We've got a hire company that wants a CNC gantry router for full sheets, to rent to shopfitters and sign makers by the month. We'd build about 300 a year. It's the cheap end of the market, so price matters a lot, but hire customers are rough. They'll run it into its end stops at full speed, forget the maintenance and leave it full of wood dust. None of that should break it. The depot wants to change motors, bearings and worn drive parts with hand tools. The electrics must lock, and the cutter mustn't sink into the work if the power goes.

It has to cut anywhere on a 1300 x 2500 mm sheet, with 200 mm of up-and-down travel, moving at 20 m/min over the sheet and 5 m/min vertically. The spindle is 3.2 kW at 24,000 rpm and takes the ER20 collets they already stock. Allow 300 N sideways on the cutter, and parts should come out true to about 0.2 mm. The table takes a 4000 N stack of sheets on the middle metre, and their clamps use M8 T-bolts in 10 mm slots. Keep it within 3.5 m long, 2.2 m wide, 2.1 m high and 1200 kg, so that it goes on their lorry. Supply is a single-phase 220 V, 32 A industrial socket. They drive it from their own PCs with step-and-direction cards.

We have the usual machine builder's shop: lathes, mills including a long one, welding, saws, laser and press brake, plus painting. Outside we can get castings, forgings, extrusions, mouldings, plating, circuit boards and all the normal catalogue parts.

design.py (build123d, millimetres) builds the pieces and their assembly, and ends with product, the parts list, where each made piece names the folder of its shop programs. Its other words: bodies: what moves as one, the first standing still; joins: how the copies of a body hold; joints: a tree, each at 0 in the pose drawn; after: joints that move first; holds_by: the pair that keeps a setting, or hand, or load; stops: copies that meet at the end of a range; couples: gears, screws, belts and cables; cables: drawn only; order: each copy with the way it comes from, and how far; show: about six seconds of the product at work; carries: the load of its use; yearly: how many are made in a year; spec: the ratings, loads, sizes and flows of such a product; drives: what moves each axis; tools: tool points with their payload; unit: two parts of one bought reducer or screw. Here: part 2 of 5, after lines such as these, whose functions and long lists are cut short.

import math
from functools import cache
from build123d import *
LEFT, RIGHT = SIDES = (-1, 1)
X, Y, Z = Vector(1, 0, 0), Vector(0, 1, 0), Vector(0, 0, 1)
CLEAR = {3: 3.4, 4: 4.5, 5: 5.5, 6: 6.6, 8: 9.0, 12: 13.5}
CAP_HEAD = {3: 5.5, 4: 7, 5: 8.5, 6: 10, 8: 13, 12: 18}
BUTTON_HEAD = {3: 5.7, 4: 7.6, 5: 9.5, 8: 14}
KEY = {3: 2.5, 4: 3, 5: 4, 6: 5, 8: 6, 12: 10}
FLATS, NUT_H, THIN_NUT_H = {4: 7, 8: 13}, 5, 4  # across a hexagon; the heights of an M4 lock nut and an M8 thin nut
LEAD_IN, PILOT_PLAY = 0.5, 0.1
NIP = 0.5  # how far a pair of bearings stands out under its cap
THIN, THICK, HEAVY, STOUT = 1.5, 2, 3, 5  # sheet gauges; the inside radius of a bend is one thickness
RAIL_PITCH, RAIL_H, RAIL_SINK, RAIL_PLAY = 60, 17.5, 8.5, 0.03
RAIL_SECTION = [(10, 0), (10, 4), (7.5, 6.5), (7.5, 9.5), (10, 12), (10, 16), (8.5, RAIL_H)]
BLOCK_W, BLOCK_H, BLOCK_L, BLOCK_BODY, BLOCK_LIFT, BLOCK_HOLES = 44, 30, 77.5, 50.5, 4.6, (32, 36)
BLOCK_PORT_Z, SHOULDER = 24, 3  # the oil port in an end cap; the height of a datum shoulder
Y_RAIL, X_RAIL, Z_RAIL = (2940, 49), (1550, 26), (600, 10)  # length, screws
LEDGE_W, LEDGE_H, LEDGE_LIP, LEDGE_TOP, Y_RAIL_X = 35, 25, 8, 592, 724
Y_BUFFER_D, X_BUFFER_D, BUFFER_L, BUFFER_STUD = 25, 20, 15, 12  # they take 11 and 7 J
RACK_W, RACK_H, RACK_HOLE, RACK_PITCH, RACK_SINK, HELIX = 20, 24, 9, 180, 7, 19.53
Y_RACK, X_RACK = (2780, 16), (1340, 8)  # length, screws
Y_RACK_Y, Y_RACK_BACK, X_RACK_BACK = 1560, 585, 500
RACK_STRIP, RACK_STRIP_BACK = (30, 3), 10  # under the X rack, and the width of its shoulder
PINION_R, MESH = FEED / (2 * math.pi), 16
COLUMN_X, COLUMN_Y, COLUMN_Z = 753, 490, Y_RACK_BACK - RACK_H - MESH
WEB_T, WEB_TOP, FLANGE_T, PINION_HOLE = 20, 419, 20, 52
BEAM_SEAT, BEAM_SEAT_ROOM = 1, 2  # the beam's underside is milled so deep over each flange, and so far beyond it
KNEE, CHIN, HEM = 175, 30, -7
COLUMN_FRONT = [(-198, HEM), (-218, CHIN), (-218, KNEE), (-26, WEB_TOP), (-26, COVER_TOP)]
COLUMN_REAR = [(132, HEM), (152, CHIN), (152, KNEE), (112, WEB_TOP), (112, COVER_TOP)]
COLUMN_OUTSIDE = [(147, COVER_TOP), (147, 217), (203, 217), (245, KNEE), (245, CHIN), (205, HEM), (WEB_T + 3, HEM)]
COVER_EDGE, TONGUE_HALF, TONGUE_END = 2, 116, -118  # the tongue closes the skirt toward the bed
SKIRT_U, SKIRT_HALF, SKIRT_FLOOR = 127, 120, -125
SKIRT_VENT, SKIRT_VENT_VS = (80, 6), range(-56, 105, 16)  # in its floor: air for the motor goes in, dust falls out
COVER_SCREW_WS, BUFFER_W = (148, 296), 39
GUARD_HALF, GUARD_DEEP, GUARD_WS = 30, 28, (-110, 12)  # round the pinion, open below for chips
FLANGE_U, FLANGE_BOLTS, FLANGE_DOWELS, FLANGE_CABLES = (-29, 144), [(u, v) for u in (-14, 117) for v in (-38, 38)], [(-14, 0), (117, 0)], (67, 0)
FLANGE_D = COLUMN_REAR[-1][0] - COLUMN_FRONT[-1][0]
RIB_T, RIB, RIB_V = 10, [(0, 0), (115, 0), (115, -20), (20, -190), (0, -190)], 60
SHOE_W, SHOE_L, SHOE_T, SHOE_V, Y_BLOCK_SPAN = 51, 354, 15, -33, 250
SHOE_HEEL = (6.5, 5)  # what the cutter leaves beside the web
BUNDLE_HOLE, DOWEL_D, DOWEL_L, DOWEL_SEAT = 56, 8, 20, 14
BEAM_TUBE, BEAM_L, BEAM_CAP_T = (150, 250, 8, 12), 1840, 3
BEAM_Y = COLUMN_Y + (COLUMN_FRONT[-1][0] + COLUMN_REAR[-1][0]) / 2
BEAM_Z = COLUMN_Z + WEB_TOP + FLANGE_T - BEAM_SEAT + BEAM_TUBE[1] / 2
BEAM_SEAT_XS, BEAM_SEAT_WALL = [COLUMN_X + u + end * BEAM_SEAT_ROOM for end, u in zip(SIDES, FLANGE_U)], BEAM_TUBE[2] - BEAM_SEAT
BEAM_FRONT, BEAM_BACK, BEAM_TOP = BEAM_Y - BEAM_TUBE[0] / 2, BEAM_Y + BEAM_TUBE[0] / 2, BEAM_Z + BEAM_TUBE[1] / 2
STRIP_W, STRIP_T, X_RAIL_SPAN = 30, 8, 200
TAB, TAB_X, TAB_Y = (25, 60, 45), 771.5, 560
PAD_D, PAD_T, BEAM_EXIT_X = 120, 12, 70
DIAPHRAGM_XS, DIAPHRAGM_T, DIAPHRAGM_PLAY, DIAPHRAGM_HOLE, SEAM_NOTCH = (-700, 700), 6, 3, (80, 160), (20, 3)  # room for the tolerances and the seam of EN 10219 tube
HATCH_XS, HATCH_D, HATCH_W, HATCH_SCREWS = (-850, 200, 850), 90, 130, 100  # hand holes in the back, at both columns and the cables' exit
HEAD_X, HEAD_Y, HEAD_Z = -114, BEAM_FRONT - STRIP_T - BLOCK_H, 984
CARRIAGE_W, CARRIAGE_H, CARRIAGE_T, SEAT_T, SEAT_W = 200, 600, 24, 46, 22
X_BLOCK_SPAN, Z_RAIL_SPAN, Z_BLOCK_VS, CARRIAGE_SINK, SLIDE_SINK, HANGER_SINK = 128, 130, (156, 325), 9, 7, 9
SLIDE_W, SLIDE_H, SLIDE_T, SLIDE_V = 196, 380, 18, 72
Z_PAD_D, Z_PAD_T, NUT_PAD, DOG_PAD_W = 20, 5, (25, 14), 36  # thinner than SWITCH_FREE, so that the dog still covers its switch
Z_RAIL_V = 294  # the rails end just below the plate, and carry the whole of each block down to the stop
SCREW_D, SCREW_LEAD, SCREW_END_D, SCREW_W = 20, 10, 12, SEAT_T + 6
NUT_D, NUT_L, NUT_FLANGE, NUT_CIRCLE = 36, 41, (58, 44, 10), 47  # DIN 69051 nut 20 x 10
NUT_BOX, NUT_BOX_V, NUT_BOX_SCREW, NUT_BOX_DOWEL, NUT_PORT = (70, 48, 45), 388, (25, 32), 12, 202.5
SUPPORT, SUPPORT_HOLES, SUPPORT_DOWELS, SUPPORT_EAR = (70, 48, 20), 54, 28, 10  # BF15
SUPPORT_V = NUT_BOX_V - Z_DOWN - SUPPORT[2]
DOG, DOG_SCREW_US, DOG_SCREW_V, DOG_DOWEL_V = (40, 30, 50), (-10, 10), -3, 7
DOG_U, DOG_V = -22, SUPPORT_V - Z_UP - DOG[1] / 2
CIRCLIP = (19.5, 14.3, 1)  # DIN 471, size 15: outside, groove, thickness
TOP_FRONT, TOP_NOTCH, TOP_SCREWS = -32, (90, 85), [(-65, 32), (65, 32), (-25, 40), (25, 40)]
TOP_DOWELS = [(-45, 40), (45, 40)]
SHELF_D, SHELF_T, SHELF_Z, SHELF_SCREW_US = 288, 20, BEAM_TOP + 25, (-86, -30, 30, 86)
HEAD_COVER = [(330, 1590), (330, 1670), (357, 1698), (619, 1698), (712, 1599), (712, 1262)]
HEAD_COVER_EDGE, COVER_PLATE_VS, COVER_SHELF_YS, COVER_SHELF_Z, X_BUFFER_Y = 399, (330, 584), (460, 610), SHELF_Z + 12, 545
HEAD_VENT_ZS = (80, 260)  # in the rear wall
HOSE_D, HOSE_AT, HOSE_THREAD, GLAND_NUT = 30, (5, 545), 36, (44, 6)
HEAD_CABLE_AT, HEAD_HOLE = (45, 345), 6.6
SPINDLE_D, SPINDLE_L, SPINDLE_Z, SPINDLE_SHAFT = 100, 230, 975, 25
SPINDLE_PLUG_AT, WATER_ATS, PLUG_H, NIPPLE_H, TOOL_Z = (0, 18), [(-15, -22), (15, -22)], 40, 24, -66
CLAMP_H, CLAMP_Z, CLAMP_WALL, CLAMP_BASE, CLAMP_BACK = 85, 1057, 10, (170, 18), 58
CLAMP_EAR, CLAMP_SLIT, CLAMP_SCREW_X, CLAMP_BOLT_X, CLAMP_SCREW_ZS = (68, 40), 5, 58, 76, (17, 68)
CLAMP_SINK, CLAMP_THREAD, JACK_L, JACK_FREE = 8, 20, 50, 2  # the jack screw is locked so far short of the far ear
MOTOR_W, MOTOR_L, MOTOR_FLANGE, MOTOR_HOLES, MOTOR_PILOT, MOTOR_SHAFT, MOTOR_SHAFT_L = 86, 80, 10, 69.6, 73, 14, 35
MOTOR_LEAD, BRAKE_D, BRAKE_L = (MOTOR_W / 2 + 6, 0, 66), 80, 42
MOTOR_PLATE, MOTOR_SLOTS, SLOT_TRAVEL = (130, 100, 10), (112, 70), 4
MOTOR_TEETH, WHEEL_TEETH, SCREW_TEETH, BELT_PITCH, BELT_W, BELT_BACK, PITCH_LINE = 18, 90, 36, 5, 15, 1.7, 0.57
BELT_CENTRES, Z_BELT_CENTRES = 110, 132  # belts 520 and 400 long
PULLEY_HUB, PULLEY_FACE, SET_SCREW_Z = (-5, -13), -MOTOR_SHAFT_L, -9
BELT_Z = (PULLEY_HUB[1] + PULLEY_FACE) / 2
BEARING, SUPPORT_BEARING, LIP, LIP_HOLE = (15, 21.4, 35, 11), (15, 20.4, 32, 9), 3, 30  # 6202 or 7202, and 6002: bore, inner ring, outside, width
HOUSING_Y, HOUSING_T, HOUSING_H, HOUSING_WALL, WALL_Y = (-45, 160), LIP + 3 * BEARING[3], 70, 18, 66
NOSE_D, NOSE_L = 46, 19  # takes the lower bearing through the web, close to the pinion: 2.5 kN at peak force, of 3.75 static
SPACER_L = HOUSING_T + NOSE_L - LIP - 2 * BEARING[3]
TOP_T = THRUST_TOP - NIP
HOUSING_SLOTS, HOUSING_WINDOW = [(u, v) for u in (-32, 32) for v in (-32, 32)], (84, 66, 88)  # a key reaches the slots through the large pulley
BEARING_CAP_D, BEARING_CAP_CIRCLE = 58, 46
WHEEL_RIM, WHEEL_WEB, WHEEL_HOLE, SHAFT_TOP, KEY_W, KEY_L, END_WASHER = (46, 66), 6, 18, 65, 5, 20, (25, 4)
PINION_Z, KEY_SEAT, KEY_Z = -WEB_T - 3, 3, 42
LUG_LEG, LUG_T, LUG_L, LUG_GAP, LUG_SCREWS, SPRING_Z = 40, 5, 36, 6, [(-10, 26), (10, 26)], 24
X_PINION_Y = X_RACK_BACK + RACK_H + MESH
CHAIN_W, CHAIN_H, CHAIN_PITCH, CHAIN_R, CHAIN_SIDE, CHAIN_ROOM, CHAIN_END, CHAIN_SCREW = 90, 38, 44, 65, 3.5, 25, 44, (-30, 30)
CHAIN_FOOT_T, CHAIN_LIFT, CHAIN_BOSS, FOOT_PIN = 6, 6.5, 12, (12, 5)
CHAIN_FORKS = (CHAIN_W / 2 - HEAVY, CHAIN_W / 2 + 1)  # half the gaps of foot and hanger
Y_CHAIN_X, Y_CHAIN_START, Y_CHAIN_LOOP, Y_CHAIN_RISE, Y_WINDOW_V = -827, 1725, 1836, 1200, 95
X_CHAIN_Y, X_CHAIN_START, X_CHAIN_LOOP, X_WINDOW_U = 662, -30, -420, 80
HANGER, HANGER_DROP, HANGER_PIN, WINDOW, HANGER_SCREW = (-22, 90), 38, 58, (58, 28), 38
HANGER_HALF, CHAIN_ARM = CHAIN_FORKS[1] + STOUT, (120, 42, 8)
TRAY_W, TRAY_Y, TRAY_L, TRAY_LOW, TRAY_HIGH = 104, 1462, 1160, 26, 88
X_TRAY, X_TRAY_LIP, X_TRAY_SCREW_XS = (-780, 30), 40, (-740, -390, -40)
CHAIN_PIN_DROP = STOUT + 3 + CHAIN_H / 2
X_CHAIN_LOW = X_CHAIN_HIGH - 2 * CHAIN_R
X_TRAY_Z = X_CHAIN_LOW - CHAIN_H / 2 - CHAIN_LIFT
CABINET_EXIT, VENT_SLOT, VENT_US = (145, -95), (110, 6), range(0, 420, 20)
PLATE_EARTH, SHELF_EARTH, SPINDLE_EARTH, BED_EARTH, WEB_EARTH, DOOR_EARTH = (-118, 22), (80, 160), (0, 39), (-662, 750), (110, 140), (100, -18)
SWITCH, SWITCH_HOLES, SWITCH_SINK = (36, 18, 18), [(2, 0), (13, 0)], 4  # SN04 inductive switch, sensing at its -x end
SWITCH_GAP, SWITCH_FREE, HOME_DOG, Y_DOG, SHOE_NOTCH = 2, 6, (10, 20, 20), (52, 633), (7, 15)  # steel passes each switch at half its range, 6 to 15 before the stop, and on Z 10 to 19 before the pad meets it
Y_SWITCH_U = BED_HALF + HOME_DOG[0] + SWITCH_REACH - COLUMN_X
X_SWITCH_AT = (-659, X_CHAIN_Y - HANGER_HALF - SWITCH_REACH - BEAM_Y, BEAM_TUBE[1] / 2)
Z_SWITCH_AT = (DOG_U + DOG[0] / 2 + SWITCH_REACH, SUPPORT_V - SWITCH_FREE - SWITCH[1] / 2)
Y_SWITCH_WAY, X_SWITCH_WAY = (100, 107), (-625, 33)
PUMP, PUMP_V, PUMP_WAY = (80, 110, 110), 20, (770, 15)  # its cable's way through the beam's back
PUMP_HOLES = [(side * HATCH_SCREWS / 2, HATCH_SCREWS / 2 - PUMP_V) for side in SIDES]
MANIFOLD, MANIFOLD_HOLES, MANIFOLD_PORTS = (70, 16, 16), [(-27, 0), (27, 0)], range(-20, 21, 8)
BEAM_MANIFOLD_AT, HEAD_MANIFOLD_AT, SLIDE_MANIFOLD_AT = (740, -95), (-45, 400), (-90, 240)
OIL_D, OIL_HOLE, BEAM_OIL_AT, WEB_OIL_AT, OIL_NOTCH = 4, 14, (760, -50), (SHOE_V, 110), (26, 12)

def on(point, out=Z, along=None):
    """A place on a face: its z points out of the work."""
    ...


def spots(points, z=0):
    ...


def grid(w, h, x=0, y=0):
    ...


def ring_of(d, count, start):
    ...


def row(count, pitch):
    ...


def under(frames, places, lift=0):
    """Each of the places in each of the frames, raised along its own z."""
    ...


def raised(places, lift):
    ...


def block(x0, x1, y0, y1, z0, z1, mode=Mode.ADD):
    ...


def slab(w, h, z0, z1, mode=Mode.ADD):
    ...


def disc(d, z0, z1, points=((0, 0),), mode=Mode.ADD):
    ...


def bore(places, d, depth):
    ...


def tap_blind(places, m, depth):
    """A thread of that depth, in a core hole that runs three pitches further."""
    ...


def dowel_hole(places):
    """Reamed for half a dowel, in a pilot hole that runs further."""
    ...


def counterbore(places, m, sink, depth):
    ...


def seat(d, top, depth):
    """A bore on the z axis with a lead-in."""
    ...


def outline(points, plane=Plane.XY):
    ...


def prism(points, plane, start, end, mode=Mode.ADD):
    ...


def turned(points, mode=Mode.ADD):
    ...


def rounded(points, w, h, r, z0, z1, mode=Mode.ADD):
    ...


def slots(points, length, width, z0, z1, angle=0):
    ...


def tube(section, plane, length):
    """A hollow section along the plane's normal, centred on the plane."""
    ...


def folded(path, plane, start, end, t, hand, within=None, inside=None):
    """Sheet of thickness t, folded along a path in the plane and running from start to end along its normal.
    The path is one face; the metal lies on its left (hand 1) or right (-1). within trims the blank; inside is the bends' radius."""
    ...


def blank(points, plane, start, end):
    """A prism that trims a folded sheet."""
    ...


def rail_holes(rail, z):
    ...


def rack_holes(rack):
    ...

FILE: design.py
def make_lock_cam():
    with BuildPart() as part:
        rounded([(20, 0)], 60, 18, 6, 0, HEAVY)
        slab(7, 7, 0, HEAVY, Mode.SUBTRACT)
    return part.part


def make_ring(outside, hole, length):
    with BuildPart() as part:
        disc(outside, 0, length)
        bore([Pos(0, 0, length)], hole, length)
    return part.part


def make_ring_nut(thread, flats, height):
    with BuildPart() as part:
        with BuildSketch():
            RegularPolygon(flats / 2, 6, major_radius=False)
            Circle(thread / 2, mode=Mode.SUBTRACT)
        extrude(amount=height)
    return part.part


# ---------------------------------------------------------------- gantry

def edge_point(profile, w, out):
    """The place at height w on an edge of a column; out is -1 on its front and 1 on its rear."""
    (v0, w0), (v1, w1) = next((a, b) for a, b in zip(profile, profile[1:]) if a[1] <= w <= b[1])
    return on((0, v0 + (v1 - v0) * (w - w0) / (w1 - w0), w), Vector(0, w1 - w0, v0 - v1) * out)


def column_edge_holes(side, ws, edges=SIDES, u=WEB_T / 2):
    return [Pos(side * u, 0, 0) * edge_point(COLUMN_FRONT if out < 0 else COLUMN_REAR, w, out) for out in edges for w in ws]


def buffer_holes(side, edges=SIDES):
    """The buffers end flush with the web's inner face, clear of the rack."""
    return column_edge_holes(side, [BUFFER_W], edges, Y_BUFFER_D / 2)


def lug_at(end):
    """The lug of a spring bolt, off the reducer's motor end (1) or pinion end (-1)."""
    return Pos(0, HOUSING_Y[end > 0] + end * LUG_GAP, 0) * Rot(0, 0, 0 if end > 0 else 180)


def make_column_web(side):
    """It lies from x = 0 to its thickness; the reducer and its lug sit on the outer face."""
    front, rear = COLUMN_FRONT[:-1], COLUMN_REAR[:-1]
    tongue = [(-TONGUE_HALF, HEM), (-TONGUE_HALF, TONGUE_END), (TONGUE_HALF, TONGUE_END), (TONGUE_HALF, HEM)]
    face = Location(Plane.YZ.offset(WEB_T))
    with BuildPart() as part:
        prism(front[::-1] + tongue + rear, Plane.YZ, 0, WEB_T)
        bore([face], PINION_HOLE, WEB_T)
        bore([face * Pos(*Y_SWITCH_WAY)], HEAD_HOLE, WEB_T)
        bore([face * Pos(*WEB_OIL_AT)], OIL_HOLE, WEB_T)
        bore(under([face], spots(HOUSING_SLOTS)), 8, WEB_T)
        tap_blind(under([on((WEB_T * (side == RIGHT), 0, 0), X * side, Y * side) * lug_at(1)], spots(LUG_SCREWS)), 5, 13)
        tap_blind(column_edge_holes(RIGHT, COVER_SCREW_WS), 5, 11)
        tap_blind(under([Pos(WEB_T * (side == LEFT), 0, 0)], buffer_holes(side)), 6, 13)
        if side == LEFT:
            tap_blind([on((0, *WEB_EARTH), -X)], 4, 9)
    return part.part


def make_pinion_guard():
    """x = 0 is the edge that is welded to the web's inner face."""
    with BuildPart() as part:
        folded([(0, -GUARD_HALF), (-GUARD_DEEP, -GUARD_HALF), (-GUARD_DEEP, GUARD_HALF), (0, GUARD_HALF)], Plane.XY, *GUARD_WS, HEAVY, -1)
    return part.part


def hanger_holes(z):
    return spots([(x, 0) for x in row(2, 2 * HANGER_SCREW)], z)


def make_chain_arm():
    """Holds the Y chain under the left web, so that the cover comes off without it. The origin is the middle of the cable window."""
    length, w, t = CHAIN_ARM
    with BuildPart() as part:
        rounded([(-Y_CHAIN_X - COLUMN_X - length / 2, 0)], length, w, 2, 0, t)
        rounded([(0, 0)], *WINDOW, 8, 0, t, Mode.SUBTRACT)
        bore(hanger_holes(t), CLEAR[5], t)
    return part.part


def flange_plate(depth, t):
    rounded([(sum(FLANGE_U) / 2, 0)], FLANGE_U[1] - FLANGE_U[0], depth, 2, 0, t)
    bore(spots([FLANGE_CABLES], t), BUNDLE_HOLE, t)


def make_column_flange():
    with BuildPart() as part:
        flange_plate(FLANGE_D, FLANGE_T)
        bore(spots(FLANGE_BOLTS, FLANGE_T), CLEAR[12], FLANGE_T)
        bore(spots(FLANGE_DOWELS, FLANGE_T), DOWEL_D, DOWEL_SEAT)
        tap_blind([on((WEB_T / 2, out * FLANGE_D / 2, FLANGE_T / 2), Y * out) for out in SIDES], 5, 11)
    return part.part


def make_column_rib():
    with BuildPart() as part:
        prism(RIB, Plane.XY, -RIB_T / 2, RIB_T / 2)
    return part.part


def shoe_holes():
    return spots([p for y in row(2, Y_BLOCK_SPAN) for p in grid(*BLOCK_HOLES, Y_RAIL_X - COLUMN_X, y)], SHOE_T)


def shoe_switch_at(end):
    return on((Y_SWITCH_U, end * SHOE_L / 2, SHOE_T / 2), Y * end, X)


def make_column_shoe():
    """Stands on two guide blocks; x = 0 is the edge that is welded to the web. Either end takes a home switch."""
    with BuildPart() as part:
        block(-SHOE_W, 0, -SHOE_L / 2, SHOE_L / 2, 0, SHOE_T)
        block(-SHOE_HEEL[0], 0, -SHOE_L / 2, SHOE_L / 2, -SHOE_HEEL[1], 0)
        for end in SIDES:
            block(-SHOE_W, SHOE_NOTCH[0] - SHOE_W, end * (SHOE_L / 2 - SHOE_NOTCH[1]), end * SHOE_L / 2, 0, SHOE_T, Mode.SUBTRACT)  # room for the home dog
            tap_blind(under([shoe_switch_at(end)], spots(SWITCH_HOLES)), 3, 9)
        bore(shoe_holes(), CLEAR[5], SHOE_T)
        bore([Pos(Y_RAIL_X - COLUMN_X, 0, SHOE_T)], OIL_HOLE, SHOE_T)
    return part.part


def make_cover_wall(side, out):
    """The front (out -1) or rear wall of a column cover, which lies on the web's edge."""
    profile = COLUMN_FRONT if out < 0 else COLUMN_REAR
    shape = [(COVER_EDGE, HEM), (COVER_EDGE, profile[-1][1]), *COLUMN_OUTSIDE[:-1]]
    with BuildPart() as part:
        folded(profile, Plane.YZ, -400, 400, THIN, -out, blank([(side * u, w) for u, w in shape], Plane.XZ, -400, 400))
        bore(raised(column_edge_holes(side, [*COVER_SCREW_WS, WEB_TOP + FLANGE_T / 2], [out]), THIN), CLEAR[5], THIN)
        bore(raised(buffer_holes(side, [out]), THIN), CLEAR[6], THIN)
    return part.part


def make_cover_wrap(side):
    """The outside of a column cover, between its two walls; the skirt hangs in its floor."""
    inset = [[(v - out * 0.2, w + (w > WEB_TOP) - (w < 0)) for v, w in profile] for out, profile in zip(SIDES, (COLUMN_FRONT, COLUMN_REAR))]
    with BuildPart() as part:
        folded([(side * u, w) for u, w in COLUMN_OUTSIDE], Plane.XZ, -400, 400, THIN, -side, blank(inset[0] + inset[1][::-1], Plane.YZ, -400, 400))
        block(0, side * (SKIRT_U - THIN), THIN - SKIRT_HALF, SKIRT_HALF - THIN, HEM, HEM + THIN, Mode.SUBTRACT)
    return part.part


def make_skirt(chain):
    """Shields the large pulley; the left one slides on round the chain arm."""
    reach = SKIRT_HALF - 2 * THIN - 1
    with BuildPart() as part:
        folded([(COVER_EDGE, -SKIRT_HALF), (SKIRT_U, -SKIRT_HALF), (SKIRT_U, SKIRT_HALF), (COVER_EDGE, SKIRT_HALF)], Plane.XY, SKIRT_FLOOR + 2 * THIN + 1, HEM, THIN, 1)
        folded([(SKIRT_U, HEM), (SKIRT_U, SKIRT_FLOOR), (COVER_EDGE, SKIRT_FLOOR)], Plane.XZ, -reach, reach, THIN, -1)
        slots([(SKIRT_U / 2, v) for v in SKIRT_VENT_VS], *SKIRT_VENT, SKIRT_FLOOR, SKIRT_FLOOR + THIN)
        if chain:
            block(0, CHAIN_ARM[0] + 1, -SKIRT_HALF, CHAIN_ARM[1] / 2 + 2 - Y_WINDOW_V, SKIRT_FLOOR, SKIRT_FLOOR + THIN, Mode.SUBTRACT)
    return part.part


def chain_pin_holes():
    return [on((side * HANGER_HALF, HANGER_PIN, -CHAIN_PIN_DROP), X * side) for side in SIDES]


def make_chain_hanger():
    """A fork for a chain's moving end; on the head it also trips the X switch. The origin is the middle of the cable window, on top; the chain leaves toward +y."""
    with BuildPart() as part:
        folded([(-HANGER_HALF, -HANGER_DROP), (-HANGER_HALF, 0), (HANGER_HALF, 0), (HANGER_HALF, -HANGER_DROP)], Plane.XZ, -HANGER[1], -HANGER[0], STOUT, -1)
        rounded([(0, 0)], *WINDOW, 8, -STOUT, 0, Mode.SUBTRACT)
        bore(hanger_holes(0), 5, STOUT)
        bore(chain_pin_holes(), CLEAR[5], STOUT)
    return part.part


def on_beam_back(x, z):
    return on((x, BEAM_TUBE[0] / 2, z), Y, -X)


def hatch_holes(z):
    return spots(grid(HATCH_SCREWS, HATCH_SCREWS), z)


def make_beam():
    w, h, wall, _ = BEAM_TUBE
    with BuildPart() as part:
        tube(BEAM_TUBE, Plane.YZ, BEAM_L)
        for side in SIDES:
            block(*(side * x for x in BEAM_SEAT_XS), -w / 2, w / 2, -h / 2, BEAM_SEAT - h / 2, Mode.SUBTRACT)
        for points, d in ((FLANGE_BOLTS, CLEAR[12]), (FLANGE_DOWELS, DOWEL_D), ([FLANGE_CABLES], BUNDLE_HOLE)):
            bore([on((side * (COLUMN_X + u), v, -h / 2), -Z) for side in SIDES for u, v in points], d, wall)
        bore(spots([(x, X_RACK_BACK + RACK_HOLE - BEAM_Y) for x in row(X_RACK[1], RACK_PITCH)], h / 2), 6, wall)
        bore([on_beam_back(BEAM_EXIT_X, X_CHAIN_LOW - BEAM_Z)], BUNDLE_HOLE, wall)
        bore([on_beam_back(x, 0) for x in HATCH_XS], HATCH_D, wall)
        bore(under([on_beam_back(x, 0) for x in HATCH_XS], hatch_holes(0)), 5, wall)
        bore(under([on(X_SWITCH_AT, Z, -Y)], spots(SWITCH_HOLES)), 3, wall)
        bore([Pos(*X_SWITCH_WAY, h / 2)], HEAD_HOLE, wall)
        bore([on((x, w / 2, X_TRAY_Z - X_TRAY_LIP * 0.6 - BEAM_Z), Y) for x in X_TRAY_SCREW_XS], 5, wall)
        bore(under([on_beam_back(*BEAM_MANIFOLD_AT)], spots(MANIFOLD_HOLES)), 4, wall)
        bore([on_beam_back(*BEAM_OIL_AT)], OIL_HOLE, wall)
        bore([on_beam_back(*PUMP_WAY)], HEAD_HOLE, wall)
    return part.part


def make_beam_hatch():
    with BuildPart() as part:
        rounded([(0, 0)], HATCH_W, HATCH_W, 8, 0, THICK)
        bore(hatch_holes(THICK), CLEAR[5], THICK)
    return part.part


def make_beam_cap():
    with BuildPart() as part:
        rounded([(0, 0)], *BEAM_TUBE[:2], BEAM_TUBE[3], -BEAM_CAP_T / 2, BEAM_CAP_T / 2)
    return part.part


def make_diaphragm():
    """Stands on the beam's floor and is welded there and up both sides; its origin lies on the beam's axis."""
    w, h, wall, r = BEAM_TUBE
    half = DIAPHRAGM_T / 2
    with BuildPart() as part:
        rounded([(0, -DIAPHRAGM_PLAY / 2)], w - 2 * wall - DIAPHRAGM_PLAY, h - 2 * wall - DIAPHRAGM_PLAY, r, -half, half)
        block(-SEAM_NOTCH[0] / 2, SEAM_NOTCH[0] / 2, h / 2 - wall - DIAPHRAGM_PLAY - SEAM_NOTCH[1], h / 2, -half, half, Mode.SUBTRACT)
        rounded([(0, 0)], *DIAPHRAGM_HOLE, 30, -half, half, Mode.SUBTRACT)
    return part.part


def make_beam_pad():
    with BuildPart() as part:
        flange_plate(PAD_D, PAD_T)
        bore(spots(FLANGE_BOLTS, PAD_T), 12, PAD_T)
    return part.part


def make_rail_strip():
    """The rail lies on z = 0 and rests on the datum shoulder."""
    with BuildPart() as part:
        slab(STRIP_W, BEAM_L, -STRIP_T, 0)
        block(-STRIP_W / 2, -RAIL_SECTION[0][0], -BEAM_L / 2, BEAM_L / 2, 0, SHOULDER)
        bore(rail_holes(X_RAIL, 0), 5, STRIP_T)
    return part.part


def make_rack_strip():
    """The X rack lies on z = 0, its back on the datum shoulder at x = 0."""
    (w, t), half = RACK_STRIP, X_RACK[0] / 2 + RACK_W / 2
    with BuildPart() as part:
        block(-RACK_STRIP_BACK, w - RACK_STRIP_BACK, -half, half, -t, 0)
        block(-RACK_STRIP_BACK, 0, -half, half, 0, SHOULDER)
        bore(spots([(RACK_HOLE, y) for y in row(X_RACK[1], RACK_PITCH)]), CLEAR[6], t)
    return part.part


def make_beam_tab():
    with BuildPart() as part:
        slab(*TAB[:2], 0, TAB[2])
    return part.part


def x_tray_holes():
    return [on((x, THICK, -X_TRAY_LIP * 0.6), Y) for x in X_TRAY_SCREW_XS]


def make_x_tray():
    """y = 0 lies on the beam's back, and z = 0 is the floor that the chain runs on."""
    reach = X_CHAIN_Y + TRAY_W / 2 - BEAM_BACK
    with BuildPart() as part:
        folded([(0, -X_TRAY_LIP), (0, 0), (reach, 0), (reach, TRAY_LOW)], Plane.YZ, *X_TRAY, THICK, -1)
        bore(x_tray_holes() + spots([(X_CHAIN_START + CHAIN_END * 0.75, X_CHAIN_Y - BEAM_BACK + y) for y in CHAIN_SCREW]), CLEAR[5], THICK)
    return part.part


# ---------------------------------------------------------------- belt reducer

def cap_holes(z):
    return spots(ring_of(BEARING_CAP_CIRCLE, 3, 90), z)


def bearing_seat(top, d, foot=0):
    """One H7 bore, in which both bearings slide, down to a lip, with the holes of its cap."""
    seat(d, top, top - foot - LIP)
    bore([Pos(0, 0, foot + LIP)], LIP_HOLE, LIP)
    tap_blind(cap_holes(top), 4, 9)


def make_reducer_housing():
    """The origin lies on the pinion's axis, in the face that it is screwed on by; the motor stands toward +y."""
    w = MOTOR_PLATE[0]
    with BuildPart() as part:
        rounded([(0, sum(HOUSING_Y) / 2)], w, HOUSING_Y[1] - HOUSING_Y[0], 6, 0, HOUSING_H)
        block(-w, w, HOUSING_Y[0], WALL_Y, HOUSING_T, HOUSING_H, Mode.SUBTRACT)
        block(HOUSING_WALL - w / 2, w / 2 - HOUSING_WALL, *HOUSING_Y, HOUSING_T, HOUSING_H, Mode.SUBTRACT)
        rounded([(0, HOUSING_WINDOW[2])], *HOUSING_WINDOW[:2], 12, 0, HOUSING_T, Mode.SUBTRACT)
        disc(NOSE_D, -NOSE_L, 0)
        bore([Pos(0, 0, HOUSING_T)], BEARING_CAP_D + 2, NIP)  # the cap grips the outer rings, not the housing
        bearing_seat(HOUSING_T - NIP, BEARING[2], -NOSE_L)
        slots(HOUSING_SLOTS, CLEAR[8] + SLOT_TRAVEL, CLEAR[8], 0, HOUSING_T, 90)
        tap_blind(spots(grid(*MOTOR_SLOTS, 0, BELT_CENTRES), HOUSING_H), 6, 13)
        tap_blind([on((0, y, SPRING_Z), Y * y) for y in HOUSING_Y], 8, 19)
    return part.part


def make_motor_plate():
    """NEMA 34 face on z = 0, the plate below it."""
    w, h, t = MOTOR_PLATE
    with BuildPart() as part:
        rounded([(0, 0)], w, h, 6, -t, 0)
        seat(MOTOR_PILOT + PILOT_PLAY, 0, t)
        bore(spots(grid(MOTOR_HOLES, MOTOR_HOLES)), 5, t)
        slots(grid(*MOTOR_SLOTS), CLEAR[6] + SLOT_TRAVEL, CLEAR[6], -t, 0, 90)
    return part.part


def make_bearing_cap():
    with BuildPart() as part:
        disc(BEARING_CAP_D, 0, STOUT)
        bore([Pos(0, 0, STOUT)], LIP_HOLE, STOUT)
        bore(cap_holes(STOUT), CLEAR[4], STOUT)
    return part.part


def make_bearing_spacer():
    return make_ring(BEARING[1] - 0.4, BEARING[0] + 0.5, SPACER_L)


def make_outer_spacer():
    """Keeps the outer rings apart; it is faced to one length with the spacer of the inner rings."""
    return make_ring(BEARING[2] - 0.2, LIP_HOLE, SPACER_L)


def make_end_washer():
    return make_ring(END_WASHER[0], CLEAR[6], END_WASHER[1])


def make_spring_lug():
    with BuildPart() as part:
        prism([(0, 0), (LUG_LEG, 0), (LUG_LEG, LUG_T), (LUG_T, LUG_T), (LUG_T, LUG_LEG), (0, LUG_LEG)], Plane.YZ, -LUG_L / 2, LUG_L / 2)
        bore(spots(LUG_SCREWS, LUG_T), CLEAR[5], LUG_T)
        bore([on((0, 0, SPRING_Z), -Y)], CLEAR[8], LUG_T)
    return part.part


def make_pinion():
    # Pinion and shaft in one; the teeth are drawn as their pitch cylinder
    with BuildPart() as part:
        disc(2 * PINION_R, PINION_Z - RACK_W, PINION_Z)
        disc(BEARING[1] - 0.4, PINION_Z, LIP - NOSE_L)
        disc(BEARING[0], LIP - NOSE_L, SHAFT_TOP)
        block(BEARING[0] / 2 - KEY_SEAT, BEARING[0], -KEY_W / 2, KEY_W / 2, KEY_Z, KEY_Z + KEY_L, Mode.SUBTRACT)
        tap_blind([Pos(0, 0, SHAFT_TOP)], 6, 14)
    return part.part


def make_key():
    with BuildPart() as part:
        slab(KEY_W, KEY_W, 0, KEY_L)
    return part.part


def tip_radius(teeth):
    return teeth * BELT_PITCH / (2 * math.pi) - PITCH_LINE


def pulley_teeth(teeth, z0, z1):
    with BuildSketch(Plane.XY.offset(z0)) as sketch:
        Circle(tip_radius(teeth))
        with PolarLocations(tip_radius(teeth) - 0.6, teeth):
            Circle(1.55, mode=Mode.SUBTRACT)
    extrude(sketch.sketch, amount=z1 - z0)


def make_large_pulley():
    rim, hub = tip_radius(WHEEL_TEETH) - 8, 16
    with BuildPart() as part:
        pulley_teeth(WHEEL_TEETH, *WHEEL_RIM)
        turned([(hub, WHEEL_RIM[0] + WHEEL_WEB), (rim, WHEEL_RIM[0] + WHEEL_WEB), (rim, WHEEL_RIM[1]), (hub, WHEEL_RIM[1])], Mode.SUBTRACT)
        disc(BEARING[1] - 0.4, HOUSING_T, WHEEL_RIM[0])
        disc(LIP_HOLE - 2, HOUSING_T + 1, WHEEL_RIM[0])
        disc(BEARING[0], HOUSING_T, WHEEL_RIM[1], mode=Mode.SUBTRACT)
        disc(WHEEL_HOLE, *WHEEL_RIM, HOUSING_SLOTS, Mode.SUBTRACT)
        block(0, BEARING[0] / 2 + 2.3, -KEY_W / 2, KEY_W / 2, HOUSING_T, WHEEL_RIM[1], Mode.SUBTRACT)
    return part.part


def set_screw_holes(r):
    return [on(way * r + Z * SET_SCREW_Z, way) for way in (X, Y)]


def set_screw_flats(shaft, z0, z1):
    block(shaft / 2 - 1, shaft, -shaft, shaft, z0, z1, Mode.SUBTRACT)
    block(-shaft, shaft, shaft / 2 - 1, shaft, z0, z1, Mode.SUBTRACT)


def make_flanged_pulley(teeth, shaft):
    """In a motor's frame: the hub lies toward the motor's face, with two set screws on the shaft's flats."""
    with BuildPart() as part:
        pulley_teeth(teeth, PULLEY_FACE, PULLEY_HUB[1])
        for z in (PULLEY_FACE, PULLEY_HUB[1] - 1):
            disc(2 * tip_radius(teeth) + 5, z, z + 1)
        disc(shaft + 12, *PULLEY_HUB)
        disc(shaft, PULLEY_FACE, 0, mode=Mode.SUBTRACT)
        bore(set_screw_holes(shaft / 2 + 6), 4, 8)
    return part.part


def make_belt(teeth, centres):
    """Round the motor's pulley at the origin and a larger one toward -y."""
    # Only its back is drawn
    with BuildPart() as part:
        with BuildSketch(Plane.XY.offset(BELT_Z - BELT_W / 2)):
            for back, mode in ((BELT_BACK, Mode.ADD), (0, Mode.SUBTRACT)):
                small, large = tip_radius(MOTOR_TEETH) + back, tip_radius(teeth) + back
                sine = (large - small) / centres
                cosine = math.sqrt(1 - sine * sine)
                a, b = (small * cosine, small * sine), (large * cosine, large * sine - centres)
                with BuildLine():
                    ThreePointArc(a, (0, small), (-a[0], a[1]))
                    Line((-a[0], a[1]), (-b[0], b[1]))
                    ThreePointArc((-b[0], b[1]), (0, -centres - large), b)
                    Line(b, a)
                make_face(mode=mode)
        extrude(amount=BELT_W)
    return part.part


def make_motor_case(brake):
    """The flange's face is z = 0, and the shaft points to -z."""
    half = MOTOR_W / 2
    with BuildPart() as part:
        rounded([(0, 0)], MOTOR_W, MOTOR_W, 6, 0, MOTOR_L)
        rounded(grid(MOTOR_W, MOTOR_W), 30, 30, 6, MOTOR_FLANGE, MOTOR_L, Mode.SUBTRACT)
        disc(MOTOR_PILOT, -1.6, 0)
        if brake:
            disc(BRAKE_D, MOTOR_L, MOTOR_L + BRAKE_L)
        block(half, MOTOR_LEAD[0], -10, 10, MOTOR_LEAD[2] - 8, MOTOR_LEAD[2] + 8)
        disc(51, 12, MOTOR_L - 12, mode=Mode.SUBTRACT)
        disc(MOTOR_SHAFT + 0.06, -2, MOTOR_L - 4, mode=Mode.SUBTRACT)
        bore(spots(grid(MOTOR_HOLES, MOTOR_HOLES), MOTOR_FLANGE), CLEAR[5], MOTOR_FLANGE)
    return part.part


def make_motor_rotor():
    with BuildPart() as part:
        disc(MOTOR_SHAFT, -MOTOR_SHAFT_L, MOTOR_L - 5)
        disc(50, 12.05, MOTOR_L - 12.05)
        set_screw_flats(MOTOR_SHAFT, -MOTOR_SHAFT_L, PULLEY_HUB[0])
    return part.part


def make_outer_ring(size):
    return make_ring(size[2], size[1] + 0.06, size[3])


def make_inner_ring(size):
    return make_ring(size[1], size[0], size[3])


# ---------------------------------------------------------------- head

def x_block_holes(w):
    return spots([p for u in row(2, X_BLOCK_SPAN) for v in row(2, X_RAIL_SPAN) for p in grid(*BLOCK_HOLES[::-1], u, BEAM_Z - HEAD_Z + v)], w)


def shelf_screw_holes(w):
    return spots([(u, SHELF_Z + SHELF_T / 2 - HEAD_Z) for u in SHELF_SCREW_US], w)


def support_holes(w, span=SUPPORT_HOLES):
    return spots([(u, SUPPORT_V + SUPPORT[2] / 2) for u in row(2, span)], w)


def top_edge_holes(points):
    return [on((u, CARRIAGE_H, SCREW_W - y), Y, X) for u, y in points]


def carriage_dowel_holes():
    return support_holes(CARRIAGE_T, SUPPORT_DOWELS) + top_edge_holes(TOP_DOWELS)


def make_carriage_plate():
    half = CARRIAGE_W / 2
    with BuildPart() as part:
        block(-half, half, 0, CARRIAGE_H, 0, CARRIAGE_T)
        for u in row(2, Z_RAIL_SPAN):
            block(u - SEAT_W / 2, u + SEAT_W / 2, 0, CARRIAGE_H, CARRIAGE_T, SEAT_T)
            tap_blind(under([Pos(u, Z_RAIL_V)], rail_holes(Z_RAIL, SEAT_T)), 5, 13)
        counterbore(x_block_holes(CARRIAGE_T), 5, CARRIAGE_SINK, CARRIAGE_T)
        counterbore(shelf_screw_holes(CARRIAGE_T), 8, CARRIAGE_SINK, CARRIAGE_T)
        tap_blind(support_holes(CARRIAGE_T), 6, 14)
        tap_blind(under([Pos(*Z_SWITCH_AT)], spots(SWITCH_HOLES, CARRIAGE_T)), 3, 9)
        bore(spots([HEAD_CABLE_AT], CARRIAGE_T), HEAD_HOLE, CARRIAGE_T)
        tap_blind(top_edge_holes(TOP_SCREWS), 8, 17)
        dowel_hole(carriage_dowel_holes())
        tap_blind([on((side * half, v, CARRIAGE_T / 2), X * side) for side in SIDES for v in COVER_PLATE_VS], 5, 11)
        tap_blind(under([on((*HEAD_MANIFOLD_AT, 0), -Z, X)], spots(MANIFOLD_HOLES)), 4, 11)
    return part.part


def make_shelf():
    """Carries the X reducer; y = 0 stands on the carriage plate's back."""
    half, pinion, side_z = CARRIAGE_W / 2, Pos(0, X_PINION_Y - HEAD_Y, SHELF_T), COVER_SHELF_Z - SHELF_Z
    window = (X_WINDOW_U, X_CHAIN_Y - HEAD_Y)
    with BuildPart() as part:
        block(-half, half, 0, SHELF_D, 0, SHELF_T)
        bore([pinion], PINION_HOLE, SHELF_T)
        rounded([window], *WINDOW[::-1], 8, 0, SHELF_T, Mode.SUBTRACT)
        bore(under([pinion], spots(HOUSING_SLOTS)), 8, SHELF_T)
        bore(under([pinion * lug_at(-1)], spots(LUG_SCREWS)), 5, SHELF_T)
        rounded([(0, 0)], OIL_NOTCH[0], 2 * OIL_NOTCH[1], 7, 0, SHELF_T, Mode.SUBTRACT)
        tap_blind(spots([SHELF_EARTH], SHELF_T), 4, 9)
        counterbore(spots([(window[0], window[1] + v) for v in row(2, 2 * HANGER_SCREW)], SHELF_T), 5, HANGER_SINK, SHELF_T)
        tap_blind([on((u, 0, SHELF_T / 2), -Y) for u in SHELF_SCREW_US], 8, 18)
        tap_blind([on((side * half, y - HEAD_Y, side_z), X * side) for side in SIDES for y in COVER_SHELF_YS], 5, 11)
        tap_blind([on((side * half, X_BUFFER_Y - HEAD_Y, side_z), X * side) for side in SIDES], 6, 13)
    return part.part


def make_top_plate():
    """Holds the ball screw's bearings on the z axis, and the Z motor behind them."""
    back = Z_BELT_CENTRES + MOTOR_PLATE[1] / 2
    with BuildPart() as part:
        block(-CARRIAGE_W / 2, CARRIAGE_W / 2, TOP_FRONT, back, 0, TOP_T)
        rounded([(0, back)], TOP_NOTCH[0], 2 * (back - TOP_NOTCH[1]), 9, 0, TOP_T, Mode.SUBTRACT)
        bearing_seat(TOP_T, BEARING[2])
        counterbore(spots(TOP_SCREWS, TOP_T), 8, CARRIAGE_SINK, TOP_T)
        tap_blind(spots(grid(*MOTOR_SLOTS, 0, Z_BELT_CENTRES), TOP_T), 6, 13)
        dowel_hole([place * FLIP for place in spots(TOP_DOWELS)])
    return part.part


def z_block_holes(w):
    return spots([p for u in row(2, Z_RAIL_SPAN) for v in Z_BLOCK_VS for p in grid(*BLOCK_HOLES, u, v)], w)

def nut_box_holes(w):
    return spots([(u, NUT_BOX_V + NUT_BOX_SCREW[1] - SLIDE_V) for u in row(2, 2 * NUT_BOX_SCREW[0])], w)


def slide_dowel_holes():
    """In the slide's back: two pins take the nut housing's thrust, one the stop dog's."""
    points = [(u, NUT_BOX_V + NUT_BOX_DOWEL) for u in row(2, 2 * NUT_BOX_SCREW[0])] + [(DOG_U, DOG_V + DOG_DOWEL_V)]
    return [on((u, v - SLIDE_V, 0), -Z) for u, v in points]


def make_slide_plate():
    with BuildPart() as part:
        block(-SLIDE_W / 2, SLIDE_W / 2, 0, SLIDE_H, 0, SLIDE_T)
        counterbore(z_block_holes(SLIDE_T), 5, SLIDE_SINK, SLIDE_T)
        counterbore(nut_box_holes(SLIDE_T), 6, SLIDE_SINK, SLIDE_T)
        bore(spots([(u, CLAMP_Z - HEAD_Z - SLIDE_V + z) for u in row(2, 2 * CLAMP_BOLT_X) for z in CLAMP_SCREW_ZS], SLIDE_T), 8, SLIDE_T)
        bore(spots([(DOG_U + u, DOG_V + DOG_SCREW_V - SLIDE_V) for u in DOG_SCREW_US], SLIDE_T), 6, SLIDE_T)
        bore(under([Pos(*Z_SWITCH_AT) * Pos(0, -SLIDE_V)], spots(SWITCH_HOLES, SLIDE_T)), HEAD_HOLE, SLIDE_T)  # a key's way to the Z switch
        dowel_hole(slide_dowel_holes())
        tap_blind(under([on((*SLIDE_MANIFOLD_AT, 0), -Z, Y)], spots(MANIFOLD_HOLES)), 4, 11)
    return part.part


def dog_holes():
    return spots([(u, DOG_SCREW_V) for u in DOG_SCREW_US], DOG[2])


def dog_pad_hole():
    return on((0, DOG[1] / 2, DOG_PAD_W), Y)


def make_stop_dog():
    """Ends the upward stroke on the screw's support, with a pad between, and trips the Z switch there."""
    with BuildPart() as part:
        slab(*DOG[:2], 0, DOG[2])
        tap_blind([dog_pad_hole()], 6, 13)
        counterbore(dog_holes(), 6, SLIDE_SINK, DOG[2])
        dowel_hole([on((0, DOG_DOWEL_V, 0), -Z)])
    return part.part


def nut_holes(z):
    return spots(ring_of(NUT_CIRCLE, 4, 45) + ring_of(NUT_CIRCLE, 2, 0), z)


def nut_pad_holes():
    return [on((side * NUT_PAD[0], NUT_PAD[1], 0), -Z) for side in SIDES]


def make_nut_housing():
    """Ends the downward stroke on the screw's support, with two pads between."""
    w, d, h = NUT_BOX
    with BuildPart() as part:
        slab(w, d, 0, h)
        tap_blind(nut_pad_holes(), 6, 13)
        seat(NUT_D + PILOT_PLAY, h, h)
        tap_blind(nut_holes(h), 6, 12)
        tap_blind([on((u, -d / 2, NUT_BOX_SCREW[1]), -Y) for u in row(2, 2 * NUT_BOX_SCREW[0])], 6, 11)
        dowel_hole([on((u, -d / 2, NUT_BOX_DOWEL), -Y) for u in row(2, 2 * NUT_BOX_SCREW[0])])
    return part.part


def nut_port():
    """The oil port in the rim of the nut's flange, between two screws."""
    return Rot(0, 0, NUT_PORT) * on((NUT_FLANGE[0] / 2, 0, NUT_FLANGE[2] / 2), X)


def make_ball_nut():
    """The face of its flange is z = 0."""
    d, flats, t = NUT_FLANGE
    with BuildPart() as part:
        disc(d, 0, t)
        slab(d, flats, 0, t, Mode.INTERSECT)
        disc(NUT_D, -NUT_L, 0)
        disc(SCREW_D + 0.06, -NUT_L, t, mode=Mode.SUBTRACT)
        bore(nut_holes(t), CLEAR[6], t)
        bore([nut_port()], OIL_D + 0.2, (d - SCREW_D) / 2 + 1)
    return part.part


def make_ball_screw():
    """z = 0 is the top plate's underside."""
    start, top = SUPPORT_V + SUPPORT[2] - CARRIAGE_H, TOP_T - PULLEY_FACE + PULLEY_HUB[0] - PULLEY_HUB[1]
    clip_z = start - SUPPORT_BEARING[3]
    with BuildLine() as lead:
        Helix(SCREW_LEAD, SCREW_LEAD, SCREW_D / 2)
    groove = outline([(SCREW_D / 2 + r, z) for r, z in ((0.5, -2.1), (0.5, 2.1), (-1.6, 0.7), (-1.6, -0.7))], Plane.XZ)
    turn = Solid.sweep(groove.face(), lead.wire(), is_frenet=True)
    with BuildPart() as part:
        disc(SCREW_D, start, LIP)
        with Locations(*[(0, 0, z) for z in range(start + 4, -SCREW_LEAD - 2, SCREW_LEAD)]):
            add(turn, mode=Mode.SUBTRACT)
        disc(SUPPORT_BEARING[0], clip_z, start)
        disc(CIRCLIP[1], clip_z - CIRCLIP[2] - 0.1, clip_z)
        disc(SUPPORT_BEARING[0], clip_z - 3, clip_z - CIRCLIP[2] - 0.1)
        disc(BEARING[0], LIP, TOP_T + 13)
        disc(SCREW_END_D, TOP_T, top)
        set_screw_flats(SCREW_END_D, top - 14, top)
    return part.part


def make_locknut():
    with BuildPart() as part:
        turned([(BEARING[0] / 2, 0), (BEARING[1] / 2 - 0.2, 0), (BEARING[1] / 2 - 0.2, 4), (14, 4), (14, 11), (BEARING[0] / 2, 11)])
        slab(24, 24, 0, 11, Mode.INTERSECT)
    return part.part


def make_screw_support():
    """Its bearing floats in it, held on the screw by a circlip. The screw's axis is z; its foot lies toward +y."""
    w, h, t = SUPPORT
    foot = SCREW_W - CARRIAGE_T
    with BuildPart() as part:
        block(-w / 2, w / 2, -SUPPORT_EAR, foot, 0, t)
        block(-20, 20, foot - h, foot, 0, t)
        seat(SUPPORT_BEARING[2], t, SUPPORT_BEARING[3] + 0.5)
        bore([Pos(0, 0, t)], SUPPORT_BEARING[2] - 4, t)
        bore([on((u, -SUPPORT_EAR, t / 2), -Y) for u in row(2, SUPPORT_HOLES)], CLEAR[6], foot + SUPPORT_EAR)
        dowel_hole([on((u, foot, t / 2), Y) for u in row(2, SUPPORT_DOWELS)])
    return part.part


def make_circlip():
    with BuildPart() as part:
        add(make_ring(*CIRCLIP))
        block(0, CIRCLIP[0], -1, 1, 0, CIRCLIP[2], Mode.SUBTRACT)
    return part.part


def clamp_section(hole):
    (base_w, base_t), (ear_x, ear_y), r = CLAMP_BASE, CLAMP_EAR, SPINDLE_D / 2 + CLAMP_WALL
    with BuildSketch() as sketch:
        Circle(r)
        Polygon((-r, 0), (0, 0), (0, -ear_y), (ear_x, -ear_y), (ear_x, CLAMP_BACK), (-r, CLAMP_BACK), align=None)
        with Locations((0, CLAMP_BACK - base_t / 2)):
            Rectangle(base_w, base_t)
        with Locations((0, CLAMP_BACK)):
            Rectangle(base_w, r, align=(Align.CENTER, Align.MIN), mode=Mode.SUBTRACT)
        Circle(hole / 2, mode=Mode.SUBTRACT)
    return sketch.sketch


def clamp_bolt_holes():
    return [on((x, CLAMP_BACK - CLAMP_BASE[1], z), -Y) for x in row(2, 2 * CLAMP_BOLT_X) for z in CLAMP_SCREW_ZS]


def clamp_ear_holes(zs):
    return [on((CLAMP_SCREW_X, -CLAMP_EAR[1], z), -Y) for z in zs]


def make_spindle_clamp():
    front = CLAMP_EAR[1] - CLAMP_SLIT / 2
    with BuildPart() as part:
        extrude(clamp_section(SPINDLE_D), amount=CLAMP_H)
        seat(SPINDLE_D, CLAMP_H, CLAMP_H)
        block(0, CLAMP_EAR[0], -CLAMP_SLIT / 2, CLAMP_SLIT / 2, 0, CLAMP_H, Mode.SUBTRACT)
        bore(clamp_bolt_holes(), CLEAR[8], CLAMP_BASE[1])
        counterbore(clamp_ear_holes(CLAMP_SCREW_ZS), 8, CLAMP_SINK, front)
        tap_blind(raised(clamp_ear_holes(CLAMP_SCREW_ZS), -front - CLAMP_SLIT), 8, CLAMP_THREAD)
        bore(clamp_ear_holes([CLAMP_H / 2]), 8, front)  # the jack screw opens the slit
        bore(clamp_ear_holes([CLAMP_H / 2]), CLEAR[8], front - CLAMP_THREAD)
    return part.part


def make_spindle_body():
    r = SPINDLE_D / 2
    with BuildPart() as part:
        turned([(0, -25), (30, -25), (33, -22), (33, -12), (39, -12), (41, -10), (41, 0), (r - 1, 0), (r, 1), (r, 14), (r - 0.5, 14.5), (r, 15),
                (r, SPINDLE_L - 26), (r - 0.5, SPINDLE_L - 25.5), (r, SPINDLE_L - 25), (r, SPINDLE_L - 2), (r - 2, SPINDLE_L), (0, SPINDLE_L)])
        for turn in range(0, 360, 90):
            bore([Rot(0, 0, turn + 30) * on((r, 0, SPINDLE_L - 13), X)], 8, 3)  # the screws of the top cap
        with PolarLocations(33, 4, 45):
            with Locations((0, 0, -20)):
                Box(6, 7, 10, mode=Mode.SUBTRACT)  # for a hook spanner on the nose
        disc(20, SPINDLE_L, SPINDLE_L + PLUG_H, [SPINDLE_PLUG_AT])
        disc(24, SPINDLE_L + 8, SPINDLE_L + 18, [SPINDLE_PLUG_AT])
        disc(14, SPINDLE_L, SPINDLE_L + NIPPLE_H / 2, WATER_ATS)
        disc(11, SPINDLE_L, SPINDLE_L + NIPPLE_H, WATER_ATS)
        disc(SPINDLE_SHAFT + 0.06, -25, SPINDLE_L - 20, mode=Mode.SUBTRACT)
        disc(43, 50, SPINDLE_L - 60, mode=Mode.SUBTRACT)
        tap_blind(spots([SPINDLE_EARTH], SPINDLE_L), 4, 9)
    return part.part


COLLET_CONE = [(10, TOOL_Z + 6), (6.5, TOOL_Z + 31)]
COLLET_NOSE = [(7.5, TOOL_Z), (10.4, TOOL_Z + 3.5)]


def make_spindle_shaft():
    with BuildPart() as part:
        disc(SPINDLE_SHAFT, TOOL_Z + 6, SPINDLE_L - 21)
        disc(42, 50.05, SPINDLE_L - 60.05)
        turned([(0, TOOL_Z + 6), *COLLET_CONE, (6.5, TOOL_Z + 40), (0, TOOL_Z + 40)], Mode.SUBTRACT)
        for side in SIDES:
            block(side * 10.5, side * SPINDLE_SHAFT, -SPINDLE_SHAFT, SPINDLE_SHAFT, -39, -28, Mode.SUBTRACT)
    return part.part


def make_collet():
    with BuildPart() as part:
        turned([(3, TOOL_Z), *COLLET_NOSE, *COLLET_CONE, (3, COLLET_CONE[1][1])])
    return part.part


def make_collet_nut():
    with BuildPart() as part:
        turned([*COLLET_NOSE, (SPINDLE_SHAFT / 2, COLLET_NOSE[1][1]), (SPINDLE_SHAFT / 2, TOOL_Z + 23), (16, TOOL_Z + 23), (17, TOOL_Z + 22), (17, TOOL_Z + 2), (15, TOOL_Z)])
        with PolarLocations(20, 6):
            with Locations((0, 0, TOOL_Z)):
                Box(10, 20, 22, mode=Mode.SUBTRACT)
    return part.part


def cover_side_points():
    """The screws of the head cover, as (y, z) from its lower rear corner."""
    points = [(HEAD_Y - CARRIAGE_T / 2, HEAD_Z + v) for v in COVER_PLATE_VS] + [(y, COVER_SHELF_Z) for y in COVER_SHELF_YS]
    return from_cover_corner(points)


def from_cover_corner(points):
    return [(y - HEAD_COVER[-1][0], z - HEAD_COVER[-1][1]) for y, z in points]


def make_head_cover_side():
    with BuildPart() as part:
        prism(from_cover_corner(HEAD_COVER + [(HEAD_COVER_EDGE, HEAD_COVER[-1][1]), (HEAD_COVER_EDGE, HEAD_COVER[0][1])]), Plane.XY, -THIN / 2, THIN / 2)
        bore(spots(cover_side_points(), THIN / 2), CLEAR[5], THIN)
        bore(spots(from_cover_corner([(X_BUFFER_Y, COVER_SHELF_Z)]), THIN / 2), CLEAR[6], THIN)
    return part.part


def hose_hole():
    return Pos(HOSE_AT[0], *from_cover_corner([(HOSE_AT[1], HEAD_COVER[2][1])])[0])


def make_head_cover_wrap():
    with BuildPart() as part:
        folded(from_cover_corner(HEAD_COVER), Plane.YZ, -CARRIAGE_W / 2, CARRIAGE_W / 2, THIN, -1)
        bore([hose_hole()], HOSE_THREAD + 0.5, THIN)
        with BuildSketch(Plane.XZ):
            with Locations(*[(0, z + dz) for z in HEAD_VENT_ZS for dz in row(6, 14)]):
                SlotOverall(*VENT_SLOT)
        extrude(amount=THIN, mode=Mode.SUBTRACT)
    return part.part


def make_hose_gland():
    with BuildPart() as part:
        turned([(13, -10), (HOSE_THREAD / 2, -10), (HOSE_THREAD / 2, 0), (22, 0), (22, 8), (19.5, 8), (19.5, 34), (HOSE_D / 2 + 0.5, 34), (HOSE_D / 2 + 0.5, 8), (13, 8)])
    return part.part


# ---------------------------------------------------------------- bought guides, racks and small parts

def rail_outline(grow=0):
    half = [(x + grow, z + grow * (z == RAIL_H)) for x, z in RAIL_SECTION]
    return half + [(-x, z) for x, z in half[::-1]]


def make_rail(rail):
    with BuildPart() as part:
        prism(rail_outline(), Plane.XZ, -rail[0] / 2, rail[0] / 2)
        bore(rail_holes(rail, RAIL_H), 6, RAIL_H)
        bore(rail_holes(rail, RAIL_H), 9.5, RAIL_SINK)
    return part.part


def block_port(end):
    return on((0, end * BLOCK_L / 2, BLOCK_PORT_Z), Y * end)


def make_guide_block():
    """In its rail's frame, with an end cap, a wiper and an oil port at each end."""
    with BuildPart() as part:
        slab(BLOCK_W, BLOCK_BODY, BLOCK_LIFT, BLOCK_H)
        slab(BLOCK_W - 1, BLOCK_L, BLOCK_LIFT, BLOCK_H - 1)
        prism(rail_outline(RAIL_PLAY), Plane.XZ, -BLOCK_L, BLOCK_L, Mode.SUBTRACT)
        bore(spots(grid(*BLOCK_HOLES), BLOCK_H), 5, 7)
        bore([block_port(end) for end in SIDES], OIL_D + 0.2, 8)
    return part.part


def make_rack(rack):
    # Its back is y = 0; the teeth are drawn to their pitch line
    half, lean = rack[0] / 2, RACK_W / 2 * math.tan(math.radians(HELIX))
    with BuildPart() as part:
        prism([(lean - half, 0), (half + lean, 0), (half - lean, RACK_W), (-half - lean, RACK_W)], Plane.XZ, -RACK_H, 0)
        counterbore(rack_holes(rack), 6, RACK_SINK, RACK_W)
    return part.part


def chain_joints(start, loop, rise, end, lift):
    """The pins of a chain, as (along, up) from its first: out to the loop, round it and back to the moving end."""
    top = 2 * CHAIN_R
    legs = [Edge.make_line((0, 0), (loop - start, 0)), Edge.make_three_point_arc((loop - start, 0), (loop - start + CHAIN_R, CHAIN_R), (loop - start, top))]
    stations = [(loop - start, top), (rise - start, top), (end - start + CHAIN_PITCH, top + lift), (end - start, top + lift)]
    path = Wire(legs + [Edge.make_line(a, b) for a, b in zip(stations, stations[1:])])
    count = round(path.length / CHAIN_PITCH)
    return [path.position_at(k / count) for k in range(count + 1)]


def chain_eyes(pins, end):
    """Both sides of a chain's fixed end (0) or moving end (-1)."""
    return [on(pins[end] + Z * side * CHAIN_FORKS[end], Z * side) for side in SIDES]


def make_chain(pins):
    """Inner and outer links with their cross bars. The first link has eyes for the pins of its foot, the last one tapped bosses."""
    # The chain rolls between foot and hanger; its links are drawn as one piece that rides with the hanger
    links = [Pos((a + b) / 2) * Rot(0, 0, math.degrees(math.atan2((b - a).Y, (b - a).X))) for a, b in zip(pins, pins[1:])]
    half = CHAIN_W / 2
    with BuildPart() as part:
        for first, outside in ((0, half - CHAIN_SIDE), (1, half - 0.5)):
            with BuildSketch(Plane.XY.offset(outside), Plane.XY.offset(CHAIN_SIDE - outside)):
                with Locations(*links[first::2]):
                    SlotCenterToCenter(CHAIN_PITCH - 2, CHAIN_H - 2 * first)
                if first:
                    with Locations(*pins[1:-1]):
                        Circle(6, mode=Mode.SUBTRACT)
            extrude(amount=-CHAIN_SIDE)
        with BuildSketch():
            with Locations(*links):
                with GridLocations(1, CHAIN_ROOM + CHAIN_SIDE, 1, 2):
                    Rectangle(CHAIN_PITCH * 0.4, CHAIN_SIDE)
        extrude(amount=half - 2, both=True)
        with Locations(*chain_eyes(pins, 0), *chain_eyes(pins, -1)):
            Cylinder(10, CHAIN_BOSS, align=(Align.CENTER, Align.CENTER, Align.MAX))
        bore(chain_eyes(pins, 0), FOOT_PIN[0] + 0.2, CHAIN_BOSS)
        bore(chain_eyes(pins, -1), 5, CHAIN_BOSS)
    return part.part


def chain_foot_holes():
    return [on((-CHAIN_END * 0.75, -CHAIN_H / 2 - CHAIN_LIFT, z), -Y) for z in CHAIN_SCREW]


def make_chain_foot():
    """The bracket that a chain comes with: its two pins, on the z axis, are snapped into the first link."""
    half, floor = CHAIN_FORKS[0], -CHAIN_H / 2 - CHAIN_LIFT
    with BuildPart() as part:
        block(-CHAIN_END, 12, floor, 12, -half - HEAVY, half + HEAVY)
        block(-CHAIN_END, 12, floor + CHAIN_FOOT_T, 12, -half, half, Mode.SUBTRACT)
        for side in SIDES:
            disc(FOOT_PIN[0], side * (half - FOOT_PIN[1]), side * half)
        bore(chain_foot_holes(), 5, CHAIN_FOOT_T)
    return part.part


def make_buffer(d, length=BUFFER_L):
    with BuildPart() as part:
        turned([(0, -BUFFER_STUD), (3, -BUFFER_STUD), (3, 0), (d / 2, 0), (d / 2, length - 1), (d / 2 - 1, length), (0, length)])
    return part.part


def make_switch():
    with BuildPart() as part:
        rounded([(0, 0)], *SWITCH[:2], 2, 0, SWITCH[2])
        bore(spots(SWITCH_HOLES, SWITCH[2]), CLEAR[3], SWITCH[2])
        bore(spots(SWITCH_HOLES, SWITCH[2]), 6, SWITCH_SINK)
    return part.part


def make_oil_pump():
    """Tank, and above it the motor with its timer, on a back plate; y is up."""
    w, h, d = PUMP
    with BuildPart() as part:
        block(-w / 2 - 18, w / 2 + 18, 15, 45, 0, HEAVY)
        rounded([(0, -10)], w, h, 10, 0, d)
        block(-28, 28, h / 2 - 10, h / 2 + 35, 20, 80)
        bore(spots(PUMP_HOLES, HEAVY), CLEAR[5], HEAVY)
    return part.part


def make_manifold():
    with BuildPart() as part:
        slab(*MANIFOLD[:2], 0, MANIFOLD[2])
        bore(spots(MANIFOLD_HOLES, MANIFOLD[2]), CLEAR[4], MANIFOLD[2])
        bore(spots([(u, 0) for u in MANIFOLD_PORTS], MANIFOLD[2]), OIL_D + 0.2, 8)
    return part.part


def key_socket(flats, top, depth):
    with BuildSketch(Plane.XY.offset(top)) as sketch:
        RegularPolygon(flats / 2, 6, major_radius=False)
    extrude(sketch.sketch, amount=-depth, mode=Mode.SUBTRACT)


@cache
def make_cap_screw(m, length):
    with BuildPart() as part:
        disc(m, -length, 0)
        disc(CAP_HEAD[m], 0, m)
        key_socket(KEY[m], m, 0.55 * m)
    return part.part


@cache
def make_button_screw(m, length):
    r = BUTTON_HEAD[m] / 2
    with BuildPart() as part:
        turned([(0, -length), (m / 2, -length), (m / 2, 0), (r, 0), (r, 0.08 * m), (0.9 * r, 0.22 * m), (0.4 * r, 0.55 * m), (0, 0.55 * m)])
        key_socket(0.6 * m, 0.55 * m, 0.35 * m)
    return part.part


def make_hex_bolt(m, length):
    with BuildPart() as part:
        with BuildSketch():
            RegularPolygon(FLATS[m] / 2, 6, major_radius=False)
        extrude(amount=0.66 * m)
        disc(m, -length, 0)
    return part.part


def make_lock_nut(m):
    with BuildPart() as part:
        add(make_ring_nut(m, FLATS[m], 0.7 * NUT_H))
        add(make_ring(FLATS[m] - 0.5, m, NUT_H))
    return part.part


def make_set_screw():
    with BuildPart() as part:
        disc(4, -6, 0)
        key_socket(2, 0, 2)
    return part.part


def make_dowel():
    r = DOWEL_D / 2
    with BuildPart() as part:
        turned([(0, 0), (r - 0.8, 0), (r, 0.8), (r, DOWEL_L - 0.8), (r - 0.8, DOWEL_L), (0, DOWEL_L)])
    return part.part
